Several of our customers run high-bay stores and still pay a driver every shift just to carry pallets between the floor and the chain conveyors. I want a driverless, laser-guided pallet stacker for that job: 1,600 kg at a 600 mm load centre, lifted 1,600 mm. We'd build about 100 a year to order, and each should cost us no more than €28,000 to build.

From the floor it has to take three-runner pallets 1,100 and 1,200 mm wide, with 900 mm clear between the outer runners and openings 100 mm high. It also has to take carriers with a single opening 1,200 wide and 100 high, which want support near their edges. Pallets 800 and 1,000 wide only ever come off the conveyors. Resetting it by hand between pallet types is fine. To suit the aisles, doors and goods lifts, keep it under 2,600 long, 1,400 wide, 2,400 high with the forks down, and 1,200 kg empty. It should do at least 1.3 m/s empty and raise a full load all the way in 25 seconds. The floors are dry indoor concrete with bumps and dips of up to 5 mm.

It works an eight-hour shift with about ten full-height lifts an hour, and tops up in the breaks. The customers already have 24 V charging stations that reach the truck's side with four horizontal contacts, 47 mm apart and centred 267 mm above the floor. Their navigation reflectors are up too, at 2.1 m. People walk in the same aisles, so ISO 3691-4 applies and it must stop for them in both directions.

**Design reasoning**

**What the load does to the truck**

The load's centre lies 600 mm ahead of the fork faces. With the load wheels 1,600 mm from the drive axis and 135 mm beyond the load centre, they carry 1,465/1,600 = 92% of the payload, or 7.2 kN a leg. The truck's own weight brings that to about 9 kN. The carriage sees 15.7 kN acting 0.80 m ahead of the chains.

**Getting under a pallet without a counterweight**

| Choice | Taken | Alternative | Why it loses |
|---|---|---|---|
| Support | Low legs under the load | Counterbalanced truck | At 1,200 kg, with the load only 750 ahead of its axle, its centre of gravity must lie over 1,600 × 750/1,200 = 1,000 behind the axle. With forks of 1,200, a 2,600 truck has 1,400 of body |
| Legs | Inside the pallet | Outside it | 1,200 + 2 × 120 of leg + 2 × 20 of play = 1,480 wide, over 1,400 |
| Drive | One steered wheel | Two fixed driven wheels | They would scrub against the fixed load wheels, unless set in the legs, which have no room |
| Lift | Ram of half stroke, with chains | Ram of full stroke | A 40 mm rod 1,600 out with a free end buckles at 25 kN, against 20 kN needed. At 876 out it takes 83 kN against 40 |
| Steelwork | Cut and welded plate | Castings | 100 a year don't repay patterns |

The legs are 87 high and measure 808 over their pins, which leaves 46 a side between runners 900 apart. In height, a bump and a dip together take 10 of the opening's 100, and the truck's tilt 10 × 200/1,600 = 1.25 more at the leg tips, so legs of 95 could strike the pallet. The forks hang on a 1,200 carriage and latch by hand at 200, 475 or 540 from the middle. The first setting lies between the legs, for pallets. The last measures 1,180 over the forks, for the carriers.

**Low legs on 80 mm load rollers**

One 80 × 70 polyurethane roller carries 600 kg (5.9 kN), so 9 kN needs two per leg, on a rocker that shares the load. Each leg is a welded box. Just ahead of the mast it sees 9 kN × 845 mm = 7.6 kN·m on a section modulus of 44,000 mm³, or about 170 MPa in S355. Under so low a top the rockers' horns end 65 above the floor. That leaves 8° of swing, where 10 of unevenness across their 110 asks for 5°. A full eye round the pin keeps their bending to about 50 MPa.

**Keeping the drive wheel on an uneven floor**

Two castors steady the cabinet, so a rigid drive wheel would lose its grip over a dip. The drive hangs on a hinged plate with two 19 N/mm springs, compressed 62. They give 2 × 1.18 kN × 320/165 = 4.6 kN at the wheel, and about 5.5 kN with the drive's weight. The wheel drops 10 and rises 6.

- **Traction:** rolling resistance of 2% on 2,610 kg is 510 N. The 1.5 kW unit gives 105 N·m / 0.115 m = 910 N, and 3,000 rpm through 24:1 gives 1.5 m/s.
- **Braking:** 10 N·m × 24 / 0.115 m = 2.1 kN, under the tyre's grip of about 2.3 kN on a level floor at an assumed friction of 0.5, which has to be measured; in a dip the springs press less and the wheel can slide briefly. The scanners' fields must be set from laden stops across such dips. Laden, that is 0.80 m/s², or 0.6 m from 1.0 m/s, the laden limit.
- **Steering:** turning on the spot takes about 5.5 kN × 0.5 × 19 mm = 52 N·m. The servo gives 1.27 × 40 × 5 × 0.8 = 200 N·m. A sealed slewing ring carries the drive.

**A single-stage mast under 2.4 m**

A 2,074 mast gives 1,632 of travel between its stops without a second stage, and ends 13 under the scanner's window. The limit switches end the travel 6 and 26 before the stops, so stops only 1,600 apart would leave 1,568. Payload and a carriage of about 280 kg need 18.4 kN, and the 55 mm cylinder is rated for 20 kN at the forks. Each leaf chain carries 9.2 kN of its 49.

The outer mast rollers stand 367 apart and bear 13.4 kN·m / 0.367 m / 2 = 18 kN each. In the last 90 mm below the upper stop, so the last 64 of the lift, the top pair leaves the channel, the spacing falls to 237 and the load rises to 28 kN. On 31 mm of tread that is about 730 MPa of contact pressure. S355 channel starts to yield below its surface near 620. So the uprights are S460, good for 620 × 440/345 = 790 at 18 thick.

The fork carrier is ISO 2328 class 3A. It is heavier than class 2, but its taller hook spacing lowers the pull on the bars. With the forks wide, each bar takes 10.3 kN at 150 mm beyond its stile: 1.54 kN·m / (74 × 40²/6) = 78 MPa from that pull alone.

**Seeing reflectors and people**

The navigation scanner stands on the mast head, with its window at 2,087 to 2,125. One obstacle scanner looks through the cabinet's front, above a contact edge, and another looks along the legs. Photocells sit in the fork tips. A safety controller reads speed, steering angle and fork height, and cuts the contactors, drives, brake and lowering valve. It mutes the fork-side scanner only below 220 of lift, with speed held to 0.3 m/s forks first. It lets a carried pallet go forks first only above 220.

**Energy for a shift**

A 24 V, 200 Ah lithium iron phosphate pack holds 4.8 kWh. Electronics take 8 A × 24 V × 8 h = 1.5 kWh. Eighty lifts at 130 A for 18 s take 1.25 kWh. That leaves about 2.0 kWh for driving, and half an hour at 80 A returns 40 Ah. Four copper bars on the cabinet's side meet the station.

**Materials and processes at 100 a year**

| Pieces | Material | Process and what it asks |
|---|---|---|
| Chassis plates, leg tops, brackets | S355, S235 | Laser-cut, some folded; flat outlines |
| Mast foot and head, cheeks, drive plate | S355 | Plasma-cut, then drilled or bored |
| Uprights, bars, leg sides | S355; uprights S460 | Sawn from stock; fork lips milled |
| Pins, axles | C45 | Turned |
| Chain pulleys | C45 | Turned, tread induction-hardened, seat ground |
| Crosshead, steering pinion | 42CrMo4 | Turned, then milled or hobbed |
| Hood, doors | DC01, 1.5 mm | Laser-cut, bent, powder-coated |
| Charging block | Acetal, copper | Milled; bars sawn |

Forks, cylinder, power pack, drive unit, slewing ring, battery, scanners and controllers are bought, since none repays its own development at this volume.

**Cables that follow the motion**

The traction motor's leads hang in a loop from a fixed arm, to allow ±90° of steering. The carriage's cable runs over a sheave beside one chain, so its length stays constant. A spring tensioner lets the cable follow as the chains stretch.

**Putting it together and getting back in**

Weldments are painted first. Bogies, castors and drive go into the chassis. The mast is built up with cylinder and carriage, then bolted to legs and bulkhead. Forks, backrest, hydraulics, panels and battery follow. The hood slides on from the front. For service it comes off the same way, after the bumper, six rear screws and the plugs. The battery slides out through a side door, and a stop catches it after 300.

**Check against the brief**

| Target | Verdict |
|---|---|
| 1,600 kg at 600, lifted 1,600 | Met: 1,632 between the steel stops, less 6 and 26 at the limit switches, is 1,600. Near the top a full load takes the S460 tracks to 730/790 = 92% of first yield, so their wear is to be tested, and the rise with a load off centre worked out |
| Floor pallets | Met for the legs: 46 a side, and 13 in height against the 11.25 that bump, dip and tilt take. Not shown for the forks. They stop at 86 and keep only 100 - 86 - 10 - 10 × 465/1,600 = 1 at their tips. The tolerances of forks and switch have to be added up, and the lower switch set nearer its stop if they take more |
| 1,200 carriers | They fit in width, with 10 a side; docking that closely is to be tested. Not shown in height, where the forks keep the same 1 at their tips as under the floor pallets |
| 800 and 1,000 pallets | From conveyors only, as the legs meet their outer runners on the floor. Not shown until the customers confirm that these pallets are never set down on the floor either, and that the conveyors leave room beneath for legs 808 wide and 87 high |
| Length, width, height | Length and height met: 2,330 and 2,148. The width is 1,235 as drawn, but the two added scanners, 60 wide each, bring it to at least 1,355; whether their brackets and guards fit in the last 22 a side is still to be checked |
| 1,200 kg empty | Met on the 880 kg budget; a tally of parts comes nearer 1,010, so weigh the first truck |
| 1.3 m/s; 25 s | Met: 1.5 m/s; 1,600/88 = 18 s |
| 5 mm bumps and dips | Met for one at a time: 6 up, 10 down. Missed with the drive wheel on a bump and the castors in dips, which asks for 10 up. The drive plate's upper stops must allow 10 × 320/165 = 19.4 at the springs, with longer slots round the spring guides, and its rear edge and the leads behind the motor must make room for the extra tilt; the castors' remaining load has to be worked out |
| Eight-hour shift | To be tested; it depends on distance driven |
| Charging contacts, reflectors | Met: four bars 47 apart, centred at 267, and a scanner window of 2,087 to 2,125 for reflectors at 2,100. But the reflectors are seen in full only below about 1,020 of lift, or less with a load taller than the backrest |
| ISO 3691-4, stopping both ways | Missed with the forks below 220, where only the tip photocells watch the fork side; the rest is to be tested. Two more safety scanners, beside the carriage, must stay live there; their places and fields, which mustn't take the pallet being entered for a person, have to be worked out |
| €28,000 | Not costed; bought units, the single-stage mast and tool-free plate work serve it, but prices and shop hours have to be totalled before release |

Two more points stay open. The track is only 680, so a high load must travel lowered. The safety controller must enforce that, allowing only a creep above a height still to be worked out. From about 1,020 of lift the backrest, and near the top the crosshead too, hide part of the scanner's view toward the forks. Whether the reflectors left in view still fix the truck's position has to be worked out from each store's layout.

The model that follows has neither the two added scanners nor the drive wheel's extra travel yet. Both hold up its release, and so do the scanners' fields and the creep limit. The scanners, their fields and the creep limit come first, as they protect people.

design.py (build123d, millimetres) builds the pieces and their assembly, and ends with product, the parts list, where each made piece names the folder of its shop programs. Its other words: bodies: what moves as one, the first standing still; joins: how the copies of a body hold; joints: a tree, each at 0 in the pose drawn; stops: copies that meet at the end of a range; couples: gears, screws, belts and cables; rolls: how it runs on the floor; springs: their two ends; cables: drawn only; order: each copy with the way it comes from, and how far; show: about six seconds of the product at work; along: threaded on before the wire is fixed; carries: the load of its use; yearly: how many are made in a year; spec: the ratings, loads, sizes and flows of such a product; drives: what moves each axis; tools: tool points with their payload. Part 1 of 6:

FILE: design.py
"""Laser-guided pallet stacker: 1600 kg at 600 mm, 1600 mm of lift.

The origin is on the floor under the cabinet's rear face; +x runs to the fork tips.
Flat pieces are drawn in their own XY plane, in the vehicle's sizes for that plane.
"""
from functools import cache
from math import acos, asin, atan2, cos, degrees, hypot, pi, radians, sin, tan

from build123d import *


# ---- Ratings
PAYLOAD, LOAD_CENTRE = 1600, 600
LIFT, TRAVEL, RAISED = 1600, 1632, 775  # between the limit switches; between the stops; travel as drawn

# ---- Threads
G38 = 16.66  # pipe thread G3/8, ISO 228
PITCH = {3: 0.5, 4: 0.7, 5: 0.8, 6: 1, 8: 1.25, 10: 1.5, 12: 1.75, 16: 2, G38: 1.337, 18: 1, 20: 1.5, 22: 1.5, 50: 1.5}
CLEAR = {3: 3.4, 4: 4.5, 5: 5.5, 6: 6.6, 8: 9, 10: 11, 12: 13.5, 16: 17.5, 22: 22.3, 50: 50.5}
CENTRE = [(0, 0)]


def grid(xs, ys):
    return [(x, y) for x in xs for y in ys]


def both(*values):
    return [side * v for v in values for side in (-1, 1)]


def corners(dx, dy, at=(0, 0)):
    return grid((at[0] - dx, at[0] + dx), (at[1] - dy, at[1] + dy))


def polar(r, angles, at=(0, 0)):
    return [(at[0] + r * cos(radians(a)), at[1] + r * sin(radians(a))) for a in angles]


def shifted(points, *origins):
    return [(x + u, y + v) for u, v in origins for x, y in points]


# ---- Cabinet
SHEET, BULKHEAD_T = 1.5, 4  # gauges of hood and rear wall
FRONT, SIDE, CORNER = -760, 470, 100
BROW_Z, ROOF_Z, EAVE_Z = 944, 1088, 988  # underside of the top: front edge, flat, rear edge
DESK_ANGLE, EAVE_RUN = 28, 85
# The hood slides off forwards: its rear flanges lie before the bulkhead, above the rims, and pass everything inside
RETURN, RETURN_Z, CLINCH_HOLE, SHELL_END = 24, 84, 6.4, -BULKHEAD_T - 2 * SHEET
DESK_RUN = (ROOF_Z - BROW_Z) / tan(radians(DESK_ANGLE))
ROOF_LINE = [(FRONT, BROW_Z), (FRONT + DESK_RUN, ROOF_Z), (SHELL_END - EAVE_RUN, ROOF_Z), (SHELL_END, EAVE_Z)]
VENT_X, VENT_Z, VENT_PITCH, VENTS = -346, 946, 45, 4
VENT_LENGTH, VENT_WIDTH, VENT_LEAN = 135, 11, 29
NOTCH_WIDTH, NOTCH_TOP = 120, 170
FRONT_DOOR, FRONT_DOOR_Z, FRONT_HINGES = (620, 670), 533, 228
SIDE_DOOR, SIDE_DOOR_X, SIDE_DOOR_Z, SIDE_HINGES = (240, 630), -318, 440, 211
DOOR_GAP, DOOR_LIP, DOOR_SWING = 1.6, 14, 110
HINGE_LENGTH, HINGE_LEAF, HINGE_RISE = 85, 30, 9
HINGE_HOLES, FITTING_THREAD = grid([19], both(28)), 8
LOCK_SET, LOCK_CASE, LOCK_HOLES = 70, (22, 84), grid([0], both(66))
STRIKE, STRIKE_LAP = (25, 560, 3), 10
SCREEN_AT, SCREEN, SCREEN_CASE, SCREEN_DEPTH, SCREEN_CLAMPS = (150, 180), (165, 270), (148, 252), 40, both(90)
GLASS, CLAMP_HOLES, CLAMP_T = (125, 222), grid(both(50), [0]), 2
START_AT, KEY_AT, MODE_AT, RESET_AT, STOP_AT, ANTENNA_AT = (180, -100), (80, -90), (80, -200), (235, -195), (180, -315), (180, -215)
DESK_HOLES = [START_AT, KEY_AT, MODE_AT, RESET_AT, STOP_AT, ANTENNA_AT]
CHARGE_X, CHARGE_Z, CHARGE_SIZE, CHARGE_BASE, CHARGE_PAD = -497, 267, (260, 230), 40, 28.5
CHARGE_WINDOW, WINDOW_R, CHARGE_R, CHARGE_CHAMFER, CHARGE_HOLES = (200, 180), 12, 6, 3, corners(115, 100)
CONTACT, CONTACT_PITCH, CONTACT_SUNK = (180, 20, 6), 47, 5
CONTACT_ROWS = grid([0], [(k - 1.5) * CONTACT_PITCH for k in range(4)])
# The sleeves stand 1.5 proud of the faced insulator, so lug, washer, sleeve and bar are clamped metal to metal;
# an O-ring under each washer holds the bar in its pocket
CONTACT_HOLES, SLEEVE_D, SLEEVE_L, SLEEVE_CORD = grid(both(50), [0]), 12, 25, 2
SLEEVE_PROUD, CONTACT_WASHER = SLEEVE_L - CHARGE_PAD + CONTACT_SUNK, (6.4, 18, 1.6)
PALM_W, PALM_T, CRIMP_D, CRIMP_END = 12, 2, 7.5, 24  # tube lug for 16 mm2
CONTACT_POCKET = (CONTACT[0] + 11, CONTACT[1] + 0.4, 5.5)  # round ends beyond the bar
BUMPER_T, BUMPER_Z, BUMPER_H, BUMPER_END = 25, 58, 34, -12
RAIL_T, RAIL_H, PACKER_T, PACKER_H = 3, 24, 2, 16  # the rubber clips behind the rail

# ---- Chassis
GROUND, FLOOR_T, PLATE, LEDGE = 32, 8, 10, 12
DECK = GROUND + FLOOR_T
BULKHEAD_Y, BULKHEAD_TOP = SIDE - 2, EAVE_Z + 1
SHELL_SCREWS = grid(both(SIDE - 13), (200, 560, 920))
WALL_X, WALL_T, WALL_Y, WALL_TOP = -325, 4, SIDE - RETURN - 4, 905  # partition between drive bay and battery bay
GIRDER_Y, GIRDER_FRONT, GIRDER_TOP = 190, -700, 165
SHELF_FRONT, SHELF_Y, SHELF_T = -650, 400, 12
RIM_H, RIM_PLAY = 40, 0.3  # the rims are set to the shell with shims, then tacked
RIM_X, RIM_Y = FRONT + SHEET + RIM_PLAY, SIDE - SHEET - RIM_PLAY
SIDE_RIM, SIDE_RIM_X, SIDE_RIM_HOLES = 220, (-520, -140), (-70, 70)  # reamer and pins reach the drive's pivot between the two
SIDE_SCREWS = [x + step for x in SIDE_RIM_X for step in SIDE_RIM_HOLES]
FRONT_RIM, FRONT_RIM_Y, FRONT_RIM_HOLES = 280, 220, (-100, 100)
STAY, STAY_Y, STAY_Z = (40, 8), 415, 850
BATTERY, BATTERY_X, TRAY_T, TRAY_WIDTH, TRAY_LENGTH, TRAY_LIP = (190, 650, 500), -204, 3, 214, 2 * WALL_Y, 40
SLIDE_X, SLIDE, SLIDE_HOLES, BATTERY_EAR = 60, (30, TRAY_LENGTH - 10, 10), grid([0], both(100, 420)), 358  # the battery slides on acetal, with about 160 N
BATTERY_HOLES, SLIDES = corners(SLIDE_X, BATTERY_EAR), grid(both(SLIDE_X), [0])
TRAY_STOP, BATTERY_STOP = (30, 100, 8), [(0, BATTERY_EAR)]  # drawn to the near side, it stops after 300 unless the stop screw is taken out
GROMMET_HOLE, GLAND_D, WELD_NUT_HOLE = 50, 50, 8
LOOP_AT, LOOP_Y, ARM_T = (-600, 880), -262, BULKHEAD_T  # fixed end of the steering loop
WALL_PORTS, BULKHEAD_PORT = [(330, 935), (-150, 935)], (-395, 935)
WALL_EAR = EAVE_Z - 10  # the partition's top, which the hood's rear edge passes over
HOSE_HOLE, PORT_Z, PORT_FACE, SENSOR_PORTS = 32, 160, 32, grid(both(110), [140])

# ---- Legs and load rollers
LEG_Y, LEG_W, LEG_Z, LEG_TOP, LEG_END = 340, 120, 28, 87, 1280  # 808 over the pins; they enter a pallet 900 between its outer runners and 100 high
LEG_CAP, LEG_WALL, SOLE_T = 12, 15, 8
NOSE_X, NOSE_T, SOLE_END = LEG_END - LEG_W / 2, 5, 930
CROSS_W, CROSS_H, CROSS_WALL, CROSS_HOLE, NOSE_TAIL = 120, 60, 6, 25, 10
LEG_WINDOWS, WINDOW_W = [(935, 970), (985, 1175), (1190, 1255)], 74  # the rollers rise into the middle one
BOGIE_X, BOGIE_Z, BOGIE_HALF, BOGIE_PIN_D = 1080, 50, 55, 25
ROLLER_D, ROLLER_W, AXLE_D, ROCKER_T = 80, 70, 20, 8
ROCKER_HORN, HORN_R, ROCKER_EYE = (70, 5), 10, 42  # the horns meet the leg's top; the eye round the pin clears it
BOGIE_SWING = degrees(asin((LEG_TOP - LEG_CAP - BOGIE_Z - HORN_R) / hypot(*ROCKER_HORN)) - atan2(ROCKER_HORN[1], ROCKER_HORN[0]))
ROLLER_BEARING, SHIM_T = (20, 47, 14), 0.5  # 6204
BEARING_Y = ROLLER_W / 2 - ROLLER_BEARING[2]
ROCKER_Y = ROLLER_W / 2 + SHIM_T

# ---- Steered drive
DRIVE_X, WHEEL_D, WHEEL_W = -520, 230, 75
AXLE_Z = WHEEL_D / 2
DRIVE_WELL, CASTER_WELL = 330, 230
WHEEL_HOLES = polar(40, range(90, 450, 72))
LAYSHAFT_Y, HELICAL_RATIO, BEVEL_RATIO = 95, 4, 6
MODULE, GEAR_TEETH, PINION_TEETH, BACKLASH, REDUCER_RATIO = 3, 100, 20, 0.15, 40
GEAR_Z, GEAR_T, GEAR_BORE = 290, 25, 165
GEAR_TOP = GEAR_Z + GEAR_T
GEARBOX_HOLES, GEARBOX_FLANGE = polar(112, (10, 170, 215, 270, 325)), 16
SLEW_ANGLES = [22.5 + 45 * k for k in range(8)]
SLEW_INNER, SLEW_OUTER, SLEW_H, SLEW_SEAT = polar(96, SLEW_ANGLES), polar(118, SLEW_ANGLES), 32, 19
DOG_R, STOP_POST_D, STOP_POST_L = 137, 20, 50  # the dog trips a switch at 93 degrees and meets a post at 100
STEER_DOG, STEER_STOPS, STEER_SWITCHES = polar(DOG_R, [90]), polar(DOG_R + 3, (-17, 197)), polar(DOG_R, (-5, 185))
PINION_Y = -MODULE * (GEAR_TEETH + PINION_TEETH) / 2
PINION_Z, PINION_FACE, PINION_L, PINION_HUB, PINION_BORE, SET_SCREW_Z = GEAR_Z - 2, 29, 50, 36, 20, 40
KEY, KEY_SEAT, KEYWAY_TO, KEY_Z = (6, 6, 32), 6.5, 12.8, PINION_Z + 25  # DIN 6885
SHOULDER_D, SHAFT_END, END_THREAD, END_WASHER = 25, PINION_Z + 2, 16, (6.6, 32, 5)  # an end screw draws the pinion against the shaft's shoulder
ANGLE_Y, ANGLE_PINION_Z, ANGLE_PILOT, ANGLE_HOLES, ANGLE_FLANGE = -PINION_Y, GEAR_Z + 5, 70, grid(both(48), [0]), 6  # the safety encoder reads the ring gear itself
SLEW_BORE, SLEW_D, SPIGOT_H, RECESS = 170, 256, 4, 3  # the ring sits on the gear's spigot and in the plate's recess
MOUNT_Z, MOUNT_T, MOUNT_BORE, SLEW_RECESS = GEAR_TOP + SLEW_H - RECESS, 15, 176, SLEW_D + 0.1  # drive plate
MOUNT_TOP = MOUNT_Z + MOUNT_T
REDUCER_PILOT, REDUCER_HOLES, REDUCER_L, SERVO_L = 80, polar(50, range(45, 360, 90)), 100, 120
MOTOR_TOP, BRAKE_L = 545, 57.4
MOTOR_STUDS, BRAKE_HOLES, ENCODER_HOLES = polar(72, (170, 188, 206)), polar(56, (90, 210, 330)), polar(34, (0, 180))
RELEASE_ANGLE, RELEASE_R = 150, 71  # the brake's hand release faces the front door, and keeps clear of the panels' leads at full lock
ENCODER_OUTLETS = grid(both(10), [0])
PIVOT_X, PIVOT_Z, PIVOT_D, LUG_R, LUG_T, BUSH_D, BUSH_FLANGE = -355, 70, 20, 24, 20, 25, 2
PIVOT_SHIM = 2  # a pack, chosen to suit the two weldments
LUG_Y, LUG_FRONT, LUG_BACK = GIRDER_Y - PIVOT_SHIM - BUSH_FLANGE - 0.2, 80, 15
LUG_TIE, LUG_TIE_Z = (100, 8), 130  # braces the lugs against the steered wheel's side force, under the gear housing's swing
POSTS, POST_D, DROOP, BUMP = grid([-675], both(150)), 30, 20, 12  # at the posts; the wheel drops 10 and rises 6
POST_TOP, POST_THREAD = MOUNT_Z - DROOP, 26
# Two springs of 19 N/mm put 5.5 kN on the wheel, and 4 kN at full droop.
# Braking forks first takes 0.42 of the braking force off that; at a friction of 0.5 the tyre then grips with 2.3 kN.
SPRING_D, SPRING_WIRE, SPRING_COILS, SPRING_FITTED, SPRING_FREE = 85, 9, 8, 125, 187
SPRING_Z, CAP_T, STUD_L, STUD_SUNK = MOUNT_TOP - RECESS, 8, 260, 22  # the stud is long enough to draw the free spring down
CAP_Z = SPRING_Z + SPRING_FITTED
GUIDE_L, GUIDE_SLOT, SLOT_SHIFT = CAP_Z - CAP_T - POST_TOP, (52, 23), 3.5
SPRING_SEATS = shifted(POSTS, (-DRIVE_X, 0))
DROOP_ARM, BUMP_ARM = (PIVOT_X - POSTS[0][0] + chord / 2 for chord in ((POST_D ** 2 - GUIDE_SLOT[1] ** 2) ** 0.5, POST_D))
CASTER_Y, CASTER_D, CASTER_W, TRAIL, CASTER_HOLES = 330, 125, 50, 40, corners(52.5, 40)

# ---- Mast
MAST_TOP, MAST_X, MAST_Y, CHANNEL = 2074, 95, 360, (160, 60, 18)
MAST_BACK, MAST_FACE = MAST_X - CHANNEL[0] / 2, MAST_X + CHANNEL[0] / 2
FOOT_T, FOOT_END, FOOT_BAY = 15, 235, (160, 215)  # the bay between the heels
MAST_Z = LEG_TOP + FOOT_T
HEEL = (50, 60, 70)
HEEL_AT = (MAST_FACE + HEEL[0] / 2, MAST_Y - HEEL[1] / 2)
HEEL_BOLTS, FOOT_BOLTS = grid([HEEL_AT[0]], both(HEEL_AT[1])), grid((45, 135), both(377))
LOW_TIE_H, TOP_TIE_Z, TOP_TIE_H = 120, 880, 100
LOW_TIE_BOLTS, TOP_TIE_BOLTS = grid(both(90, 170, 250), [205]), grid(both(160, 250), [930])
COLLAR_T, COLLAR_R = 20, 52
HEAD_Z, HEAD_T, HEAD_BACK, HEAD_WRAP, HEAD_EAR = 1997, 20, -45, 110, 25
ARM_Y, ARM_W, ARM_END, GUSSET = 305, 60, -162, (90, 60, 8)
MAST_LUG, MAST_LUG_AT, MAST_LUG_HOLES = (22, 60, 8), grid(both(312), [1718]), grid([0], both(18))  # fixings for a mast screen
STOP_BLOCK, STOP_X, STOP_Y, STOP_HOLES = (86, 45, 25), -1, 276, grid((-24, 1), [0])
BEAM_LINE, BEAM_Z, BEAM_T = [(-105, 345), (-175, 345), (-220, 90)], 1932, 3  # half the scanner beam's plan
BEAM_TOP = HEAD_Z + HEAD_T + BEAM_T
BEAM_NOTCH, BEAM_SLOT, BEAM_SLOT_AT, BEAM_SLOT_LEAN = (6, 30), (40, 10), (-140, 1965), 35
BEAM_ROWS = (-146, -118)
BEAM_HOLES, SEAT_HOLES = grid(BEAM_ROWS, both(ARM_Y)), grid(BEAM_ROWS, both(25))
SCANNER_X, SEAT, SCANNER_HOLES = -155, (124, 124, 10), corners(49, 49)
LAMP_AT, SPOT_AT, SPOT_TILT = (-132, -75), (-132, 110), 24

# ---- Lift drive
RAM_X, BARREL_D, BORE, ROD_D, BARREL_TOP, GLAND = 88, 70, 55, 40, 1205, 60
SPARE_STROKE = (10, 20)  # left in the cylinder with the carriage on its lower and its upper stop
CROSSHEAD_Z, CROSSHEAD_D, CROSSHEAD_FLAT, ROD_SPIGOT = 1680, 70, 27, (30, 10)
CHAIN_Y, CHAIN_H, PULLEY_ROOT, PULLEY_D, PULLEY_W, PULLEY_GROOVE = 85, 18, 96, 124, 40, 26
CHAIN_R = (PULLEY_ROOT + CHAIN_H) / 2
PULLEY_BEARING = (35, 72, 27)  # 3207
SEAT_RELIEF_D, SEAT_RELIEF_W = 72.6, 2  # run-out for the grinding wheel at the pulley's shoulder
TREAD_FILLET = 1  # beside the pulley's hardened tread
CHAIN_PITCH, CHAIN_PITCHES, CHAIN_LEAF, END_PITCHES = 19.05, 81, 3.3, 9  # leaf chain LH1223, ISO 4347, with inner links at both ends
ANCHOR_D, ANCHOR_HEAD, ANCHOR_STEM, ANCHOR_PIN_Z, ANCHOR_SLOT = 26, 35, 90, 26, (10.6, 21)  # clevis to ISO 4347
SHEAVE_Y, SHEAVE_W, CARRIAGE_LEAD = 128, 16, 6  # the carriage's cable runs over a sheave beside the far chain
# The cable's grip hangs under the collar on a spring of 0.62 N/mm. It pulls with 19 N, and gives 60 at 56 N; chains worn by 3 % take 46
TAKE_UP, TENSIONER_D, TENSIONER_HOLE, TENSIONER_HEAD, GRIP_THREAD = (-10, 60), 20, 20.5, (32, 20), 13
TENSION_D, TENSION_WIRE, TENSION_COILS, TENSION_FITTED, TENSION_FREE = 30, 2, 12, 105, 135
GUARD_T, GUARD_W = 4, 90

# ---- Carriage, forks and backrest
FORK_L, FORK_W, FORK_T, FORK_Y, FORK_TIP, FORK_TAPER, FORK_LEAD = 1200, 100, 45, 540, 18, 800, (80, 25)
FORK_TOP = 80 + RAISED
CARRIAGE_H, FORK_DROP = 508, 76  # fork carrier to ISO 2328 class 3A: height over the lips, and above the forks' soles
CARRIAGE_Z, CARRIAGE_Y = FORK_TOP - FORK_T + FORK_DROP, 600
CARRIAGE_TOP = CARRIAGE_Z + CARRIAGE_H
BAR_X, BAR_T, BAR_H, END_POST_T, WELD_BEVEL = 260, 40, 90, 25, 15
LIP_W, LIP_H, LIP_ANGLE, NOTCH_W = 21.5, 16, 20, 19  # hook lips and latch notches to ISO 2328 class 3
LIP_ROOT = LIP_W + LIP_H * tan(radians(LIP_ANGLE))
BAR_MID, BAR_FACE, BAR_GAP = BAR_X + BAR_T / 2, BAR_X + BAR_T, CARRIAGE_H - 2 * BAR_H
STILE, STILE_Y, STILE_BEVEL = (140, 25), 320, 8  # stile and cheek are welded into a tee, which takes the bars' twist and sag
CHEEK_Y, CHEEK_T, CHEEK_BACK, CHEEK_TAIL = 266, 20, 45, 25
CHEEK_Z, CHEEK_TOP = MAST_Z + RAISED, CARRIAGE_TOP - LIP_H - 2
CHEEK_WINDOW, CHEEK_WINDOW_AT = (64, 190), (182, CHEEK_Z + 220)
SHOULDER_Z = HEAD_Z + HEAD_T - (TRAVEL - RAISED)  # meets the stop block at full lift
MAST_ROLLER_D, STUB_D = 123, 60
ROLLER_PLAY = (CHANNEL[0] - 2 * CHANNEL[2] - MAST_ROLLER_D) / 2
# Three rollers a side: the outer two bear 18 kN each on their flanges.
# The middle one stands back 0.2, and takes over for the last 90 below the upper stop, where the top one leaves the mast.
MAST_ROLLERS = [(MAST_X - ROLLER_PLAY, CHEEK_Z + 63), (MAST_X + ROLLER_PLAY - 0.2, CHEEK_Z + 300), (MAST_X + ROLLER_PLAY, CHEEK_Z + 430)]
YOKE_BACK, YOKE_T = 118, 20
YOKE_TOP = CARRIAGE_Z + BAR_H
FORK_NOTCHES = both(200, 475, FORK_Y)  # inside the legs, for pallets; just outside them; wide
FORK_FACE = BAR_FACE + FORK_T
HOOK_H, HOOK_BACK, HOOK_PLAY, PHOTOCELL = 40, BAR_FACE - 46, 2, (12, 50)
LATCH_D, LATCH_BORE, LATCH_COLLAR, LATCH_LIFT = 16, 22.2, (8, 14), 16
LATCH_CAP_Z = LATCH_COLLAR[1] + LATCH_LIFT
REST_TOP, REST_TUBE, REST_WALL, REST_BEND = 1840, 25, 3, 65
REST_Y, REST_START, REST_RAIL_Z = CARRIAGE_Y + PLATE / 2, CARRIAGE_TOP + 2, REST_TOP - REST_TUBE / 2
REST_FOOT_W, REST_FOOT_TOP, REST_BOLTS = 60, 1445, (1225, 1345)
SLATS, SLAT, REST_ROD_Z, REST_ROD_D, SILL = both(143, 430), (22, 8), 1510, 10, (30, 900, 15)
SILL_X, SLAT_CRANK = HOOK_BACK - SILL[0] / 2 - 6, (1440, 1505)  # the sill is bolted on the cheeks, behind the hooks' way
SILL_BOLTS = grid([0], both(CHEEK_Y + CHEEK_T / 2))

# ---- Electrics and hydraulics; panel sizes are as seen through the front door
POWER_AT, POWER_PANEL, POWER_HOLES = (328, 640), (225, 520, 8), corners(100, 248)
CONTROL_AT, CONTROL_PANEL, CONTROL_HOLES, BUFFER_H = (-20, 665), (430, 470, 6), corners(203, 223), 20
PACK_AT, PACK_HOLES = (-350, 495), grid(both(50), [0])
TRACTION_AT, TRACTION_HOLES, PUMP_AT, PUMP_HOLES = (0, -168), corners(67, 82), (-350, 845), corners(67, 53)
DRIVER_AT, DRIVER_HOLES = (15, -30), grid(both(75), [0])
CONTACTORS_AT, CONTACTOR_HOLES = [(10, 180), (10, 75), (78, 75)], grid([0], both(42))  # first and second line contactor, charge
RESISTOR_AT, RESISTOR_HOLES = (78, 180), grid([0], both(32))
FUSE_AT, FUSE_HOLES = (-48, 125), grid([0], both(62))  # all fuses lie within the door's opening
BRANCHES_AT, BRANCH_HOLES = grid([-92], (190, 120, 50)), grid([0], both(25))  # fuses: logic, charge, steering
VEHICLE_AT, NAVIGATION_AT, COMPUTER_HOLES = (-105, 150), (105, 150), corners(85, 40)
SAFETY_AT, RADIO_AT, CONVERTER_AT, FUSE_BOX_AT, MODULE_HOLES = (-138, 10), (0, 10), (138, 10), (125, -130), grid(both(57), [0])
BOARD_AT, BOARD, BOARD_HOLES, STANDOFF_H = (-115, -130), (150, 80, 1.6), grid((-70, 0, 70), both(35)), 10
FAN_AT, FAN_HOLES, FAN_SLOTS = (-190, 780), corners(52.5, 52.5), [(rise, round(2 * (54 ** 2 - rise ** 2) ** 0.5)) for rise in range(-48, 49, 12)]
SOUNDER_AT, PENDANT_AT, PENDANT_MAGNET = (190, 780), (110, 150), (25, 50, 8)  # the pendant is stowed, unplugged, inside the front door
PENDANT_LEAD, PENDANT_PLUG, PENDANT_SOCKET_AT = (-20, 75), (20, 105), (-600, 850)  # it plugs in from outside, on the far wall
COUPLER_AT, COUPLER_HOLES, COUPLER_CATCH, COUPLER_FACE, COUPLER_END = (270, 300), grid([0], both(45)), 40, 45, 90  # parts the charging leads when the hood comes off
BMS_AT = (0, -190)  # signal socket on the battery's lid
SENSOR, SENSOR_HOLES, SWITCH_HOLES, SWITCH_GAP = (26, 40, 12), grid([0], both(12.7)), grid(both(8.5), [10]), 2
# The lift slows by its draw-wire encoder; the switches face the near cheek, and end the travel 6 and 26 mm before the stops.
LOW_SWITCH_AT, TOP_SWITCH_AT = (205, SWITCH_GAP + SENSOR[1] / 2 - CHEEK_Y), (CHEEK_TAIL - SWITCH_GAP - SENSOR[1] / 2, -STOP_Y)
# The muting switch sees the near cheek's tail up to 220 of lift; a pallet has cleared the rear scanner at 175, or 200 on sagging forks.
MUTING_LIFT, SAFETY_GAP, SWITCH_TAIL = 220, 4, 45
MUTING_AT, SWITCH_NOSE = (CHEEK_Y + CHEEK_T / 2, MAST_Z + MUTING_LIFT), BULKHEAD_T + CHEEK_TAIL - SAFETY_GAP
DOOR_SWITCH_AT = (FRONT + SHEET + SAFETY_GAP + SWITCH_NOSE, -250, 235)  # faces the front door near its free edge
PALLET_SENSOR_AT, SENSOR_BRACKET, BRACKET_WING = grid(both(50), [FORK_TOP + 15]), (280, 46, 5), 35  # level with a pallet's middle block and deck
BRACKET_Z, LEAD_HOLE, YOKE_PORT = FORK_TOP - 20, 20, (240, 0)
BRACKET_PORT_Z = PALLET_SENSOR_AT[0][1]
JUNCTION_AT, JUNCTION_HOLES, LEAD_Z, CLIP_HOLE = (175, SHEAVE_Y), grid(both(50), [0]), YOKE_TOP + 30, [(0, 11)]
CARRIAGE_PORT, SLACK_Z = (-SHEAVE_Y - 80, 680), 540  # the cable hangs in a loop between this port and its tensioner
GLAND_WAYS, MAST_CORES, LOOP_CORES = polar(12, range(0, 360, 72)) + CENTRE, (5, 5, 6, 4), (10, 10, 10, 5, 5, 5)
DUCT, DUCT_X, DUCT_Z = (40, 16, 760), 57, 1105
DRAW_WIRE_AT, DRAW_WIRE_HOLES, WIRE_OUTLET = (100, 175), grid(both(50), [0]), 35

# ---- Turned outlines as (radius, z); circlip grooves to DIN 471 and DIN 472
CIRCLIPS = {20: (19, 1.2), 25: (23.9, 1.2), 35: (33, 1.5), 72: (75, 2.5)}  # groove diameter, thickness
PRESS, BUSH_FIT, SEAT_FIT, RUN = 0.04, 0.06, 0.012, 0.05  # on a diameter: steel pin, bronze bush, bearing seat; running clearance


def groove(r, d, z):
    floor, width = CIRCLIPS[d][0] / 2, CIRCLIPS[d][1] + (0.15 if d > 50 else 0.1)
    return [(r, z), (floor, z), (floor, z + width), (r, z + width)]


def mirrored(half):
    return [(r, -z) for r, z in half[::-1]] + half


def chamfered(r, z0, z1, c):
    """A plain diameter with both ends broken; c is negative in a bore."""
    return [(r - c, z0), (r, z0 + abs(c)), (r, z1 - abs(c)), (r - c, z1)]


def pin_outline(d, wall, grip):
    """A headed pin with a running shank; the land under its head is pressed into the first plate."""
    r, land = (d - RUN) / 2, (d + PRESS) / 2
    return [(d / 2 + 3, -4), (d / 2 + 4, -3), (d / 2 + 4, 0), (land, 0), (land, wall - 1), (r, wall), *groove(r, d, grip), (r, grip + 4), (r - 1, grip + 5)]


WELD_PLAY = 2  # the circlips stand clear of welded and painted widths
PIVOT_GRIP = GIRDER_Y + PLATE - LUG_Y + LUG_T + WELD_PLAY
BOGIE_GRIP = LEG_W + WELD_PLAY
BOGIE_PIN, PIVOT_PIN = pin_outline(BOGIE_PIN_D, LEG_WALL, BOGIE_GRIP), pin_outline(PIVOT_D, PLATE, PIVOT_GRIP)
AXLE_R, AXLE_END = (AXLE_D + SEAT_FIT) / 2, ROCKER_Y + ROCKER_T
ROLLER_AXLE = mirrored([(13, BEARING_Y), (AXLE_R, BEARING_Y), (AXLE_R, AXLE_END - 1), (AXLE_R - 0.5, AXLE_END)])
BUSH_R = (BUSH_D + BUSH_FIT) / 2
PIVOT_BUSH = [(16, -BUSH_FLANGE), (16, 0), (BUSH_R, 0), (BUSH_R, LUG_T - 1), (BUSH_R - 0.5, LUG_T)]
PIVOT_BUSH_BORE = chamfered((PIVOT_D + BUSH_FIT) / 2, -BUSH_FLANGE, LUG_T, -0.5)  # closes to size when pressed in
GUIDE_STEP = SPRING_Z + BUMP - POST_TOP
SPRING_GUIDE = [(9.5, 0), (10, 0.5), (10, GUIDE_STEP), (POST_D / 2, GUIDE_STEP), (POST_D / 2, GUIDE_L - 1), (POST_D / 2 - 1, GUIDE_L)]
SPRING_GUIDE_BORE = [(CLEAR[12] / 2, 0), (CLEAR[12] / 2, GUIDE_L)]
CAP_R, CAP_SPIGOT = SPRING_D / 2 + 0.5, SPRING_D / 2 - SPRING_WIRE - 0.5
SPRING_CAP = [(CAP_SPIGOT - 2, -CAP_T), (CAP_SPIGOT, 2 - CAP_T), (CAP_SPIGOT, 0), (CAP_R, 0), (CAP_R, CAP_T - 1), (CAP_R - 1, CAP_T)]
SPRING_CAP_BORE = [(CLEAR[12] / 2, -CAP_T), (CLEAR[12] / 2, CAP_T)]
GEAR_R, PINION_R = MODULE * (GEAR_TEETH + 2) / 2, MODULE * (PINION_TEETH + 2) / 2
SPIGOT_R, SPIGOT_TOP = (SLEW_BORE - RUN) / 2, GEAR_T + SPIGOT_H
GEAR_BLANK = [(GEAR_R, 0), (GEAR_R, GEAR_T), (SPIGOT_R, GEAR_T), (SPIGOT_R, SPIGOT_TOP - 0.5), (SPIGOT_R - 0.5, SPIGOT_TOP)]
GEAR_BLANK_BORE = chamfered(GEAR_BORE / 2, 0, SPIGOT_TOP, -0.5)
PINION_BLANK = [(PINION_R, 0), (PINION_R, PINION_FACE), (PINION_HUB / 2, PINION_FACE), (PINION_HUB / 2, PINION_L - 1), (PINION_HUB / 2 - 1, PINION_L)]
PINION_BLANK_BORE = chamfered(PINION_BORE / 2, 0, PINION_L, -0.5)
TRUNNION_R, TRUNNION_END = (PULLEY_BEARING[0] + SEAT_FIT) / 2, CHAIN_Y + PULLEY_W / 2
SEAT_HALF = PULLEY_BEARING[2] / 2
CROSSHEAD = mirrored([(CROSSHEAD_D / 2, 61), (CROSSHEAD_D / 2 - 1, 62), (22, 62), (22, CHAIN_Y - SEAT_HALF), (TRUNNION_R, CHAIN_Y - SEAT_HALF),
                      *groove(TRUNNION_R, 35, CHAIN_Y + SEAT_HALF), (TRUNNION_R, TRUNNION_END - 1), (TRUNNION_R - 1, TRUNNION_END)])
PULLEY = mirrored([(PULLEY_ROOT / 2, PULLEY_GROOVE / 2), (PULLEY_D / 2, PULLEY_GROOVE / 2), (PULLEY_D / 2, PULLEY_W / 2 - 1), (PULLEY_D / 2 - 1, PULLEY_W / 2)])
SEAT_R = PULLEY_BEARING[1] / 2 - SEAT_FIT  # N7
PULLEY_BORE = [(32, -PULLEY_W / 2), (32, -SEAT_HALF), (SEAT_R, -SEAT_HALF), *groove(SEAT_R, 72, SEAT_HALF), (SEAT_R, PULLEY_W / 2 - 1), (SEAT_R + 1, PULLEY_W / 2)]
CHAIN_ANCHOR = [(6.5, -ANCHOR_STEM), (8, 1.5 - ANCHOR_STEM), (8, 0), (ANCHOR_D / 2, 0), (ANCHOR_D / 2, ANCHOR_HEAD - 1), (ANCHOR_D / 2 - 1, ANCHOR_HEAD)]
ANCHOR_THREAD = ANCHOR_STEM - 4
# The heads stand so far above their plates with a new chain; the nuts take up 60 of stretch.
ANCHOR_RISE = CROSSHEAD_Z - ANCHOR_PIN_Z - (TOP_TIE_Z + YOKE_TOP + CHAIN_PITCHES * CHAIN_PITCH - pi * CHAIN_R) / 2
SHEAVE_HUB = SHEAVE_Y + SHEAVE_W / 2 + 1 - TRUNNION_END
STEM_R, TENSION_GUIDE_R, GRIP_R = TENSIONER_D / 2, TENSION_D / 2 - TENSION_WIRE - 0.5, TENSIONER_HEAD[0] / 2
GRIP_Z, KEEPER_Z = -TENSION_FITTED - TENSIONER_HEAD[1], COLLAR_T - TAKE_UP[0]  # from the collar's underside
TENSIONER = [(GRIP_R - 1, GRIP_Z), (GRIP_R, GRIP_Z + 1), (GRIP_R, -TENSION_FITTED), (TENSION_GUIDE_R, -TENSION_FITTED), (TENSION_GUIDE_R, -TAKE_UP[1] - 1),
             (TENSION_GUIDE_R - 1, -TAKE_UP[1]), (STEM_R, -TAKE_UP[1]), *groove(STEM_R, TENSIONER_D, KEEPER_Z - 0.05), (STEM_R, KEEPER_Z + 4), (STEM_R - 1, KEEPER_Z + 5)]
TENSIONER_BORE = [(7, GRIP_Z), (7, TENSIONER[-1][1])]

# ---- Frames
ALONG, ACROSS = Plane.XZ.location, Plane.YZ.location  # upright plates: thickness toward -y, toward +x
DOWN, TO_FRONT, TO_FAR = Rot(180, 0, 0), Rot(0, -90, 0), Rot(-90, 0, 0)
DESK = Plane((FRONT, 0, BROW_Z)).rotated((0, -DESK_ANGLE, 0)).offset(SHEET)
WALL = Plane((WALL_X, 0, 0), x_dir=(0, -1, 0), z_dir=(-1, 0, 0)).location
INSIDE_BULKHEAD = Plane((-BULKHEAD_T, 0, 0), x_dir=(0, -1, 0), z_dir=(-1, 0, 0)).location
POWER = WALL * Pos(*POWER_AT, POWER_PANEL[2])
CONTROL = WALL * Pos(*CONTROL_AT, BUFFER_H + CONTROL_PANEL[2])
PACK = WALL * Pos(*PACK_AT)
CHARGE = Pos(CHARGE_X, -SIDE, CHARGE_Z) * ALONG
DRIVE = Pos(DRIVE_X, 0, 0)
WHEEL = Pos(DRIVE_X, 0, AXLE_Z) * TO_FAR
SERVO = Pos(DRIVE_X, PINION_Y, MOUNT_TOP)
LIFT_SWITCHES = [Pos(*LOW_SWITCH_AT, MAST_Z), Pos(*TOP_SWITCH_AT, HEAD_Z) * DOWN * Rot(0, 0, 90)]
PINION = Pos(DRIVE_X, PINION_Y, 0) * Rot(0, 0, 180 / PINION_TEETH)
EYE_X, EYE_Z, EYE_HOLES, EYE_FEET, BRACKET_T = -715, 80, grid(both(20), [25]), grid([20], both(55)), 3  # obstacle scanner
EYE_PORT, EYE_PORT_D = (48, 135), 20
REAR_EYE_X, REAR_EYE_Z, REAR_FEET = 170, 70, grid([-25], both(50))  # looks along the legs; 26 under the yoke with the carriage on its stop
# Doors: x from the hinge line, z outward; size
DOORS = [(Plane((FRONT, FRONT_DOOR[0] / 2, FRONT_DOOR_Z), x_dir=(0, -1, 0), z_dir=(-1, 0, 0)), FRONT_DOOR, FRONT_HINGES),
         *[(Plane((SIDE_DOOR_X, side * SIDE, SIDE_DOOR_Z), x_dir=(1, 0, 0), z_dir=(0, side, 0)), SIDE_DOOR, SIDE_HINGES) for side in (-1, 1)]]


# ======== Features, each added to the part that is being built
CUT = Mode.SUBTRACT


def block(x0, x1, y0, y1, z0, z1, mode=Mode.ADD):
    with Locations(((x0 + x1) / 2, (y0 + y1) / 2, (z0 + z1) / 2)):
        Box(abs(x1 - x0), abs(y1 - y0), abs(z1 - z0), mode=mode)


def pad(length, width, z0, z1, r=0, at=CENTRE, mode=Mode.ADD, plane=Plane.XY):
    """Rectangular bosses or pockets with corners of radius r."""
    with BuildSketch(plane.offset(z0)) as outline:
        with Locations(*at):
            RectangleRounded(length, width, r) if r else Rectangle(length, width)
    extrude(outline.sketch, z1 - z0, mode=mode)


def boss(d, z0, z1, at=CENTRE, mode=Mode.ADD, plane=Plane.XY):
    with Locations(*[plane.location * Pos(x, y, (z0 + z1) / 2) for x, y in at]):
        Cylinder(d / 2, abs(z1 - z0), mode=mode)


def holes(d, at=CENTRE, plane=Plane.XY):
    with Locations(*[plane.location * Pos(x, y) for x, y in at]):
        Hole(d / 2, depth=MAST_TOP)


def blind_threads(d, depth, plane, at=CENTRE):
    """Tapped holes under the plane, drilled three pitches deeper."""
    boss(d, -depth, 0, at, CUT, plane)
    boss(d - PITCH[d], -depth - 3 * PITCH[d], 0, at, CUT, plane)


def countersinks(d, plane, at=CENTRE):
    """For ISO 10642 heads."""
    with Locations(*[plane.location * Pos(x, y) for x, y in at]):
        CounterSinkHole(CLEAR[d] / 2, 1.12 * d, counter_sink_angle=90)


def plate(points, t, plane=Plane.XY, mode=Mode.ADD):
    """An outline through points (x, y), or (x, y, corner radius), extruded by t."""
    with BuildSketch(plane) as outline:
        Polygon(*[p[:2] for p in points], align=None)
        for p in points:
            if len(p) == 3:
                fillet(outline.vertices().sort_by_distance((*p[:2], 0))[0], p[2])
    extrude(outline.sketch, t, dir=plane.z_dir, mode=mode)


def about_x(half):
    return half + [(p[0], -p[1], *p[2:]) for p in half[::-1]]


def bent(line, t, radii, z0, z1, plane=Plane.XY, mode=Mode.ADD):
    """Sheet of thickness t to the left of a line, with these inside radii at its corners."""
    near = [Vector(p) for p in line]
    left = [(b - a).normalized().rotate(Axis.Z, 90) for a, b in zip(near, near[1:])]
    far = [p + (m + n) * (t / (1 + m.dot(n))) for p, m, n in zip(near, left[:1] + left, left + left[-1:])]
    turns = [m.cross(n).Z > 0 for m, n in zip(left, left[1:])]

    def face(points, outside):
        bends = [(p.X, p.Y, r + t * (turn == outside)) for p, r, turn in zip(points[1:], radii, turns)]
        return [(points[0].X, points[0].Y), *bends, (points[-1].X, points[-1].Y)]

    plate(face(near, True) + face(far, False)[::-1], z1 - z0, plane.offset(z0), mode)


def turned(outer, bore=None, mode=Mode.ADD):
    """A body of revolution about z, between two outlines of (radius, z)."""
    bore = bore or [(0, outer[0][1]), (0, outer[-1][1])]
    with BuildSketch(Plane.XZ) as section:
        Polygon(*outer, *bore[::-1], align=None)
    revolve(section.sketch, Axis.Z, mode=mode)


def ring(inner, outer, z0, z1):
    turned([(outer / 2, z0), (outer / 2, z1)], [(inner / 2, z0), (inner / 2, z1)])


def toothed(teeth, width):
    """A spur gear, 20 degree involute, with a tooth on +x."""
    pitch_r, pressure = MODULE * teeth / 2, radians(20)
    base, root, tip = pitch_r * cos(pressure), pitch_r - 1.25 * MODULE, pitch_r + MODULE

    def half_tooth(r):
        roll = acos(base / r)
        return degrees((pi * MODULE / 2 - BACKLASH) / (2 * pitch_r) - tan(roll) + roll + tan(pressure) - pressure)

    start, step = max(base, root + 0.4 * MODULE), 360 / teeth
    radii = [start + (tip - start) * k / 4 for k in range(5)]
    toe = step / 2 - degrees(0.25 * MODULE / root)
    edges = []
    for k in range(teeth):
        up, down = ([polar(r, [k * step + side * half_tooth(r)])[0] for r in radii] for side in (-1, 1))
        before, after, following = polar(root, (k * step - toe, k * step + toe, (k + 1) * step - toe))
        edges += [Edge.make_tangent_arc(before, Vector(0, 1).rotate(Axis.Z, k * step - toe - 25), up[0]), Edge.make_spline([Vector(p) for p in up]),
                  Edge.make_line(up[-1], down[-1]), Edge.make_spline([Vector(p) for p in down]),
                  Edge.make_tangent_arc(after, Vector(0, -1).rotate(Axis.Z, k * step + toe + 25), down[0]), Edge.make_line(after, following)]
    extrude(Face(Wire(edges)), width, dir=(0, 0, 1))


# ======== Chassis
def make_floor_plate():
    with BuildPart() as floor:
        plate(about_x([(0, SIDE + LEDGE, 5), (FRONT - LEDGE, SIDE + LEDGE, CORNER + LEDGE)]), FLOOR_T)
        holes(DRIVE_WELL, [(DRIVE_X, 0)])
        pad(TRAY_WIDTH, 2 * GIRDER_Y - 70, 0, FLOOR_T, 30, [(BATTERY_X + 30, 0)], CUT)  # air inlets under the battery
        pad(TRAY_WIDTH, 190, 0, FLOOR_T, 30, grid([BATTERY_X + 30], both(CASTER_Y)), CUT)
        holes(6, shifted(EYE_FEET, (EYE_X, 0)))
        holes(CASTER_WELL, grid([DRIVE_X], both(CASTER_Y)))
    return floor.part


def make_bulkhead():
    with BuildPart() as bulkhead:
        block(-BULKHEAD_Y, BULKHEAD_Y, DECK, BULKHEAD_TOP, 0, BULKHEAD_T)
        holes(CLEAR[12], LOW_TIE_BOLTS + TOP_TIE_BOLTS)
        holes(CLEAR[5] + 1, SHELL_SCREWS)
        holes(18, [MUTING_AT])
        holes(HOSE_HOLE, [(0, PORT_Z), *SENSOR_PORTS])
        holes(CLEAR[GLAND_D], [BULKHEAD_PORT])
        holes(LEAD_HOLE, [CARRIAGE_PORT])
        holes(4, shifted(FAN_HOLES, FAN_AT) + shifted(MODULE_HOLES, SOUNDER_AT))
        with BuildSketch():  # grilles of fan and sounder
            for rise, length in FAN_SLOTS:
                with Locations((FAN_AT[0], FAN_AT[1] + rise)):
                    SlotOverall(length, 6)
            with Locations(*shifted(grid([0], both(10)), SOUNDER_AT)):
                SlotOverall(50, 6)
        extrude(amount=BULKHEAD_T, mode=CUT)
    return bulkhead.part


def make_partition():
    with BuildPart() as wall:
        plate([(-WALL_Y, DECK), (WALL_Y, DECK), (WALL_Y, WALL_TOP), (WALL_Y - 60, WALL_EAR, 10), (60 - WALL_Y, WALL_EAR, 10), (-WALL_Y, WALL_TOP)], WALL_T)
        for side in (-1, 1):
            block(side * (GIRDER_Y - 0.2), side * (GIRDER_Y + PLATE + 0.2), DECK, GIRDER_TOP + 0.2, 0, WALL_T, CUT)
        for (wide, high, _), at in ((CONTROL_PANEL, CONTROL_AT), (POWER_PANEL, POWER_AT)):  # air ways behind the panels
            pad(wide - 90, high - 90, 0, WALL_T, 30, [at], CUT)
        holes(GROMMET_HOLE, WALL_PORTS)
        holes(HOSE_HOLE, [PACK_AT])
        holes(CLEAR[10], shifted(PACK_HOLES, PACK_AT))
        holes(WELD_NUT_HOLE, shifted(POWER_HOLES, POWER_AT) + shifted(CONTROL_HOLES, CONTROL_AT))
        holes(4, shifted(PUMP_HOLES, PUMP_AT) + shifted(COUPLER_HOLES, COUPLER_AT))
    return wall.part


def web_window(length, at):
    pad(length, 55, 0, PLATE, 25, [(at, (DECK + GIRDER_TOP) / 2)], CUT)


@cache
def make_girder():
    with BuildPart() as girder:
        plate([(GIRDER_FRONT, DECK), (-BULKHEAD_T, DECK), (-BULKHEAD_T, GIRDER_TOP), (SHELF_FRONT, GIRDER_TOP), (GIRDER_FRONT, DECK + RIM_H)], PLATE)
        holes(PIVOT_D, [(PIVOT_X, PIVOT_Z)])
        web_window(150, BATTERY_X + 20)
    return girder.part


@cache
def make_leg_web():
    """Carries a leg's bending on, before the bulkhead."""
    with BuildPart() as web:
        block(WALL_X + WALL_T, -BULKHEAD_T, DECK, GIRDER_TOP, 0, PLATE)
        web_window(150, BATTERY_X + 20)
    return web.part


def make_cable_arm():
    x, z = LOOP_AT
    with BuildPart() as arm:
        plate([(WALL_X, z + 30), (WALL_X, z + 75), (x - 42, z + 60, 20), (x - 42, z - 42, 20), (x + 42, z - 42, 20), (x + 60, z + 30, 20)], ARM_T)
        holes(CLEAR[GLAND_D], [LOOP_AT])
    return arm.part


@cache
def make_caster_shelf():
    inner = GIRDER_Y + PLATE / 2
    with BuildPart() as shelf:
        pad(2 * (DRIVE_X - SHELF_FRONT) - PLATE, SHELF_Y - inner, 0, SHELF_T, 5, [(0, (SHELF_Y + inner) / 2 - CASTER_Y)])
        holes(10, CASTER_HOLES)
    return shelf.part


@cache
def make_caster_rib():
    with BuildPart() as rib:
        block(GIRDER_Y + PLATE, SHELF_Y, DECK, GIRDER_TOP, 0, PLATE)
        web_window(130, (GIRDER_Y + PLATE + SHELF_Y) / 2)
    return rib.part


def rim(length, spots):
    with BuildPart() as bar:
        block(-length / 2, length / 2, DECK, DECK + RIM_H, -PLATE / 2, PLATE / 2)
        holes(6, grid(spots, [BUMPER_Z]))
    return bar.part


@cache
def make_side_rim():
    return rim(SIDE_RIM, SIDE_RIM_HOLES)


@cache
def make_front_rim():
    return rim(FRONT_RIM, FRONT_RIM_HOLES)


@cache
def make_stay():
    with BuildPart() as stay:
        block(WALL_X + WALL_T, -BULKHEAD_T, -STAY[0] / 2, STAY[0] / 2, 0, STAY[1])
    return stay.part


def make_switch_post():
    with BuildPart() as post:
        block(-STAY[0] / 2, STAY[0] / 2, DECK - DOOR_SWITCH_AT[2], STAY[0] / 2, -STAY[1], 0)
        holes(18)
    return post.part


def make_battery_tray():
    half = TRAY_WIDTH / 2
    with BuildPart() as tray:
        bent([(-half, TRAY_LIP), (-half, 0), (half, 0), (half, TRAY_LIP)], TRAY_T, [4, 4], -TRAY_LENGTH / 2, TRAY_LENGTH / 2, Plane.XZ)
        pad(70, 240, 0, TRAY_T, 20, grid([0], both(200)), CUT)  # air ways
        holes(WELD_NUT_HOLE, BATTERY_HOLES)
        holes(4, shifted(SLIDE_HOLES, *SLIDES))
    return tray.part


def make_tray_stop():
    with BuildPart() as stop:
        pad(*TRAY_STOP[:2], 0, TRAY_STOP[2])
    return stop.part


@cache
def make_battery_slide():
    with BuildPart() as slide:
        pad(*SLIDE[:2], -SLIDE[2], 0)
        holes(CLEAR[8], grid([0], both(BATTERY_EAR)))
        countersinks(4, Plane.XY, SLIDE_HOLES)
    return slide.part


@cache
def make_spring_post():
    with BuildPart() as post:
        boss(POST_D, 0, POST_TOP - DECK)
        blind_threads(12, POST_THREAD, Plane.XY.offset(POST_TOP - DECK))
    return post.part


def make_cross_beam():
    half = LEG_Y - LEG_W / 2
    with BuildPart() as beam:
        pad(CROSS_W, CROSS_H, -half, half, 2 * CROSS_WALL, plane=Plane.XZ)
        pad(CROSS_W - 2 * CROSS_WALL, CROSS_H - 2 * CROSS_WALL, -half, half, CROSS_WALL, mode=CUT, plane=Plane.XZ)
        holes(CROSS_HOLE)  # lets the cylinder's screw out
    return beam.part


@cache
def make_leg_side():
    with BuildPart() as side:
        block(0, NOSE_X - NOSE_TAIL, LEG_Z, LEG_TOP - LEG_CAP, 0, LEG_WALL)
        holes(BOGIE_PIN_D, [(BOGIE_X, BOGIE_Z)])
    return side.part


@cache
def make_leg_top():
    with BuildPart() as top:
        block(0, NOSE_X, -LEG_W / 2, LEG_W / 2, 0, LEG_CAP)
        boss(LEG_W, 0, LEG_CAP, [(NOSE_X, 0)])
        for start, end in LEG_WINDOWS:
            pad(end - start, WINDOW_W, 0, LEG_CAP, 30 if end > NOSE_X else 12, [((start + end) / 2, 0)], CUT)
        holes(12, [(x, y - LEG_Y) for x, y in HEEL_BOLTS + FOOT_BOLTS if y > 0])
    return top.part


@cache
def make_leg_sole():
    with BuildPart() as sole:
        block(0, SOLE_END, LEG_WALL - LEG_W / 2, LEG_W / 2 - LEG_WALL, 0, SOLE_T)
    return sole.part


@cache
def make_leg_nose():
    with BuildPart() as nose:
        ring(LEG_W - 2 * NOSE_T, LEG_W, 0, LEG_TOP - LEG_CAP - LEG_Z)
        split(bisect_by=Plane.YZ)
        pad(NOSE_TAIL, NOSE_T, 0, LEG_TOP - LEG_CAP - LEG_Z, at=grid([-NOSE_TAIL / 2], both((LEG_W - NOSE_T) / 2)))
    return nose.part

@cache
def make_rocker():
    reach, top, low = ROCKER_HORN[0] + HORN_R, ROCKER_HORN[1] + HORN_R, ROLLER_D / 2 - BOGIE_Z
    with BuildPart() as rocker:
        plate([(-reach, low - 24, 24), (reach, low - 24, 24), (reach, top, HORN_R), (-reach, top, HORN_R)], ROCKER_T)
        boss(ROCKER_EYE, 0, ROCKER_T)
        holes(BOGIE_PIN_D)
        holes(AXLE_D, grid(both(BOGIE_HALF), [low]))
    return rocker.part


def lathe_part(outer, bore=None):
    with BuildPart() as part:
        turned(outer, bore)
    return part.part


@cache
def make_roller_axle():
    return lathe_part(ROLLER_AXLE)


@cache
def make_bogie_pin():
    return lathe_part(BOGIE_PIN)


# ======== Drive suspension and steering gears
def make_drive_plate():
    (x, y), back, wide = SPRING_SEATS[1], PIVOT_X - DRIVE_X + LUG_BACK, PINION_Y - 62
    front, ear, far = x - 50, y + 50, ANGLE_Y + 50
    with BuildPart() as mount:
        plate([(front, ear, 50), (front, -ear, 50), (-95, -ear, 20), (-60, wide, 20), (60, wide, 20), (110, -LUG_Y, 20),
               (back, -LUG_Y), (back, LUG_Y), (85, LUG_Y, 20), (40, far, 20), (-40, far, 20), (-75, ear, 20)], MOUNT_T)
        holes(MOUNT_BORE)
        boss(SLEW_RECESS, 0, RECESS, mode=CUT)
        holes(REDUCER_PILOT, [(0, PINION_Y)])
        holes(ANGLE_PILOT, [(0, ANGLE_Y)])
        boss(2 * CAP_R, MOUNT_T - RECESS, MOUNT_T, SPRING_SEATS, CUT)
        pad(*GUIDE_SLOT, 0, MOUNT_T, 11, shifted(SPRING_SEATS, (SLOT_SHIFT, 0)), CUT)
        holes(CLEAR[8], SLEW_OUTER)
        holes(6, shifted(REDUCER_HOLES, (0, PINION_Y)) + shifted(ANGLE_HOLES, (0, ANGLE_Y)))
        holes(8, STEER_SWITCHES)
        holes(STOP_POST_D + 0.25, STEER_STOPS)
    return mount.part


@cache
def make_steering_stop():
    with BuildPart() as post:
        boss(STOP_POST_D, 0, STOP_POST_L)
    return post.part


@cache
def make_pivot_lug():
    high = MOUNT_Z - PIVOT_Z
    with BuildPart() as lug:
        plate([(-LUG_R, -LUG_R, 20), (LUG_R, -LUG_R, 20), (LUG_BACK, high), (-LUG_FRONT, high)], LUG_T)
        holes(BUSH_D)
    return lug.part


def make_lug_tie():
    (high, t), half = LUG_TIE, LUG_Y - LUG_T
    with BuildPart() as tie:
        block(-half, half, 0, high, 0, t)
    return tie.part


@cache
def make_pivot_bush():
    return lathe_part(PIVOT_BUSH, PIVOT_BUSH_BORE)


@cache
def make_pivot_pin():
    with BuildPart() as pin:
        turned(PIVOT_PIN)
        blind_threads(8, 12, Plane((0, 0, PIVOT_PIN[0][1]), z_dir=(0, 0, -1)))  # for a puller
    return pin.part


@cache
def make_spring_guide():
    return lathe_part(SPRING_GUIDE, SPRING_GUIDE_BORE)


@cache
def make_spring_cap():
    return lathe_part(SPRING_CAP, SPRING_CAP_BORE)


@cache
def make_drive_spring():
    # The coil is drawn as its envelope
    with BuildPart() as spring:
        ring(SPRING_D - 2 * SPRING_WIRE, SPRING_D, 0, SPRING_FITTED)
    return spring.part


def make_steering_gear():
    with BuildPart() as gear:
        toothed(GEAR_TEETH, GEAR_T)
        turned(GEAR_BLANK[2:])  # spigot
        turned(GEAR_BLANK_BORE, mode=CUT)
        holes(10, GEARBOX_HOLES)
        holes(8, SLEW_INNER + STEER_DOG)
    return gear.part


def make_steering_pinion():
    with BuildPart() as pinion:
        toothed(PINION_TEETH, PINION_FACE)
        turned(PINION_BLANK[2:])  # hub
        turned(PINION_BLANK_BORE, mode=CUT)
        block(0, KEYWAY_TO, -KEY[1] / 2, KEY[1] / 2, 0, PINION_L, CUT)
        boss(6, -PINION_HUB, 0, [(0, SET_SCREW_Z)], CUT, Plane.YZ)
    return pinion.part


# ======== Mast and lift
@cache
def make_upright():
    depth, flange, wall = CHANNEL
    with BuildPart() as upright:
        block(-depth / 2, depth / 2, 0, flange, 0, MAST_TOP - MAST_Z)
        block(wall - depth / 2, depth / 2 - wall, wall, flange, 0, MAST_TOP - MAST_Z, CUT)
    return upright.part


@cache
def make_mast_lug():
    with BuildPart() as lug:
        pad(*MAST_LUG[:2], 0, MAST_LUG[2], 4)
        holes(6, MAST_LUG_HOLES)
    return lug.part
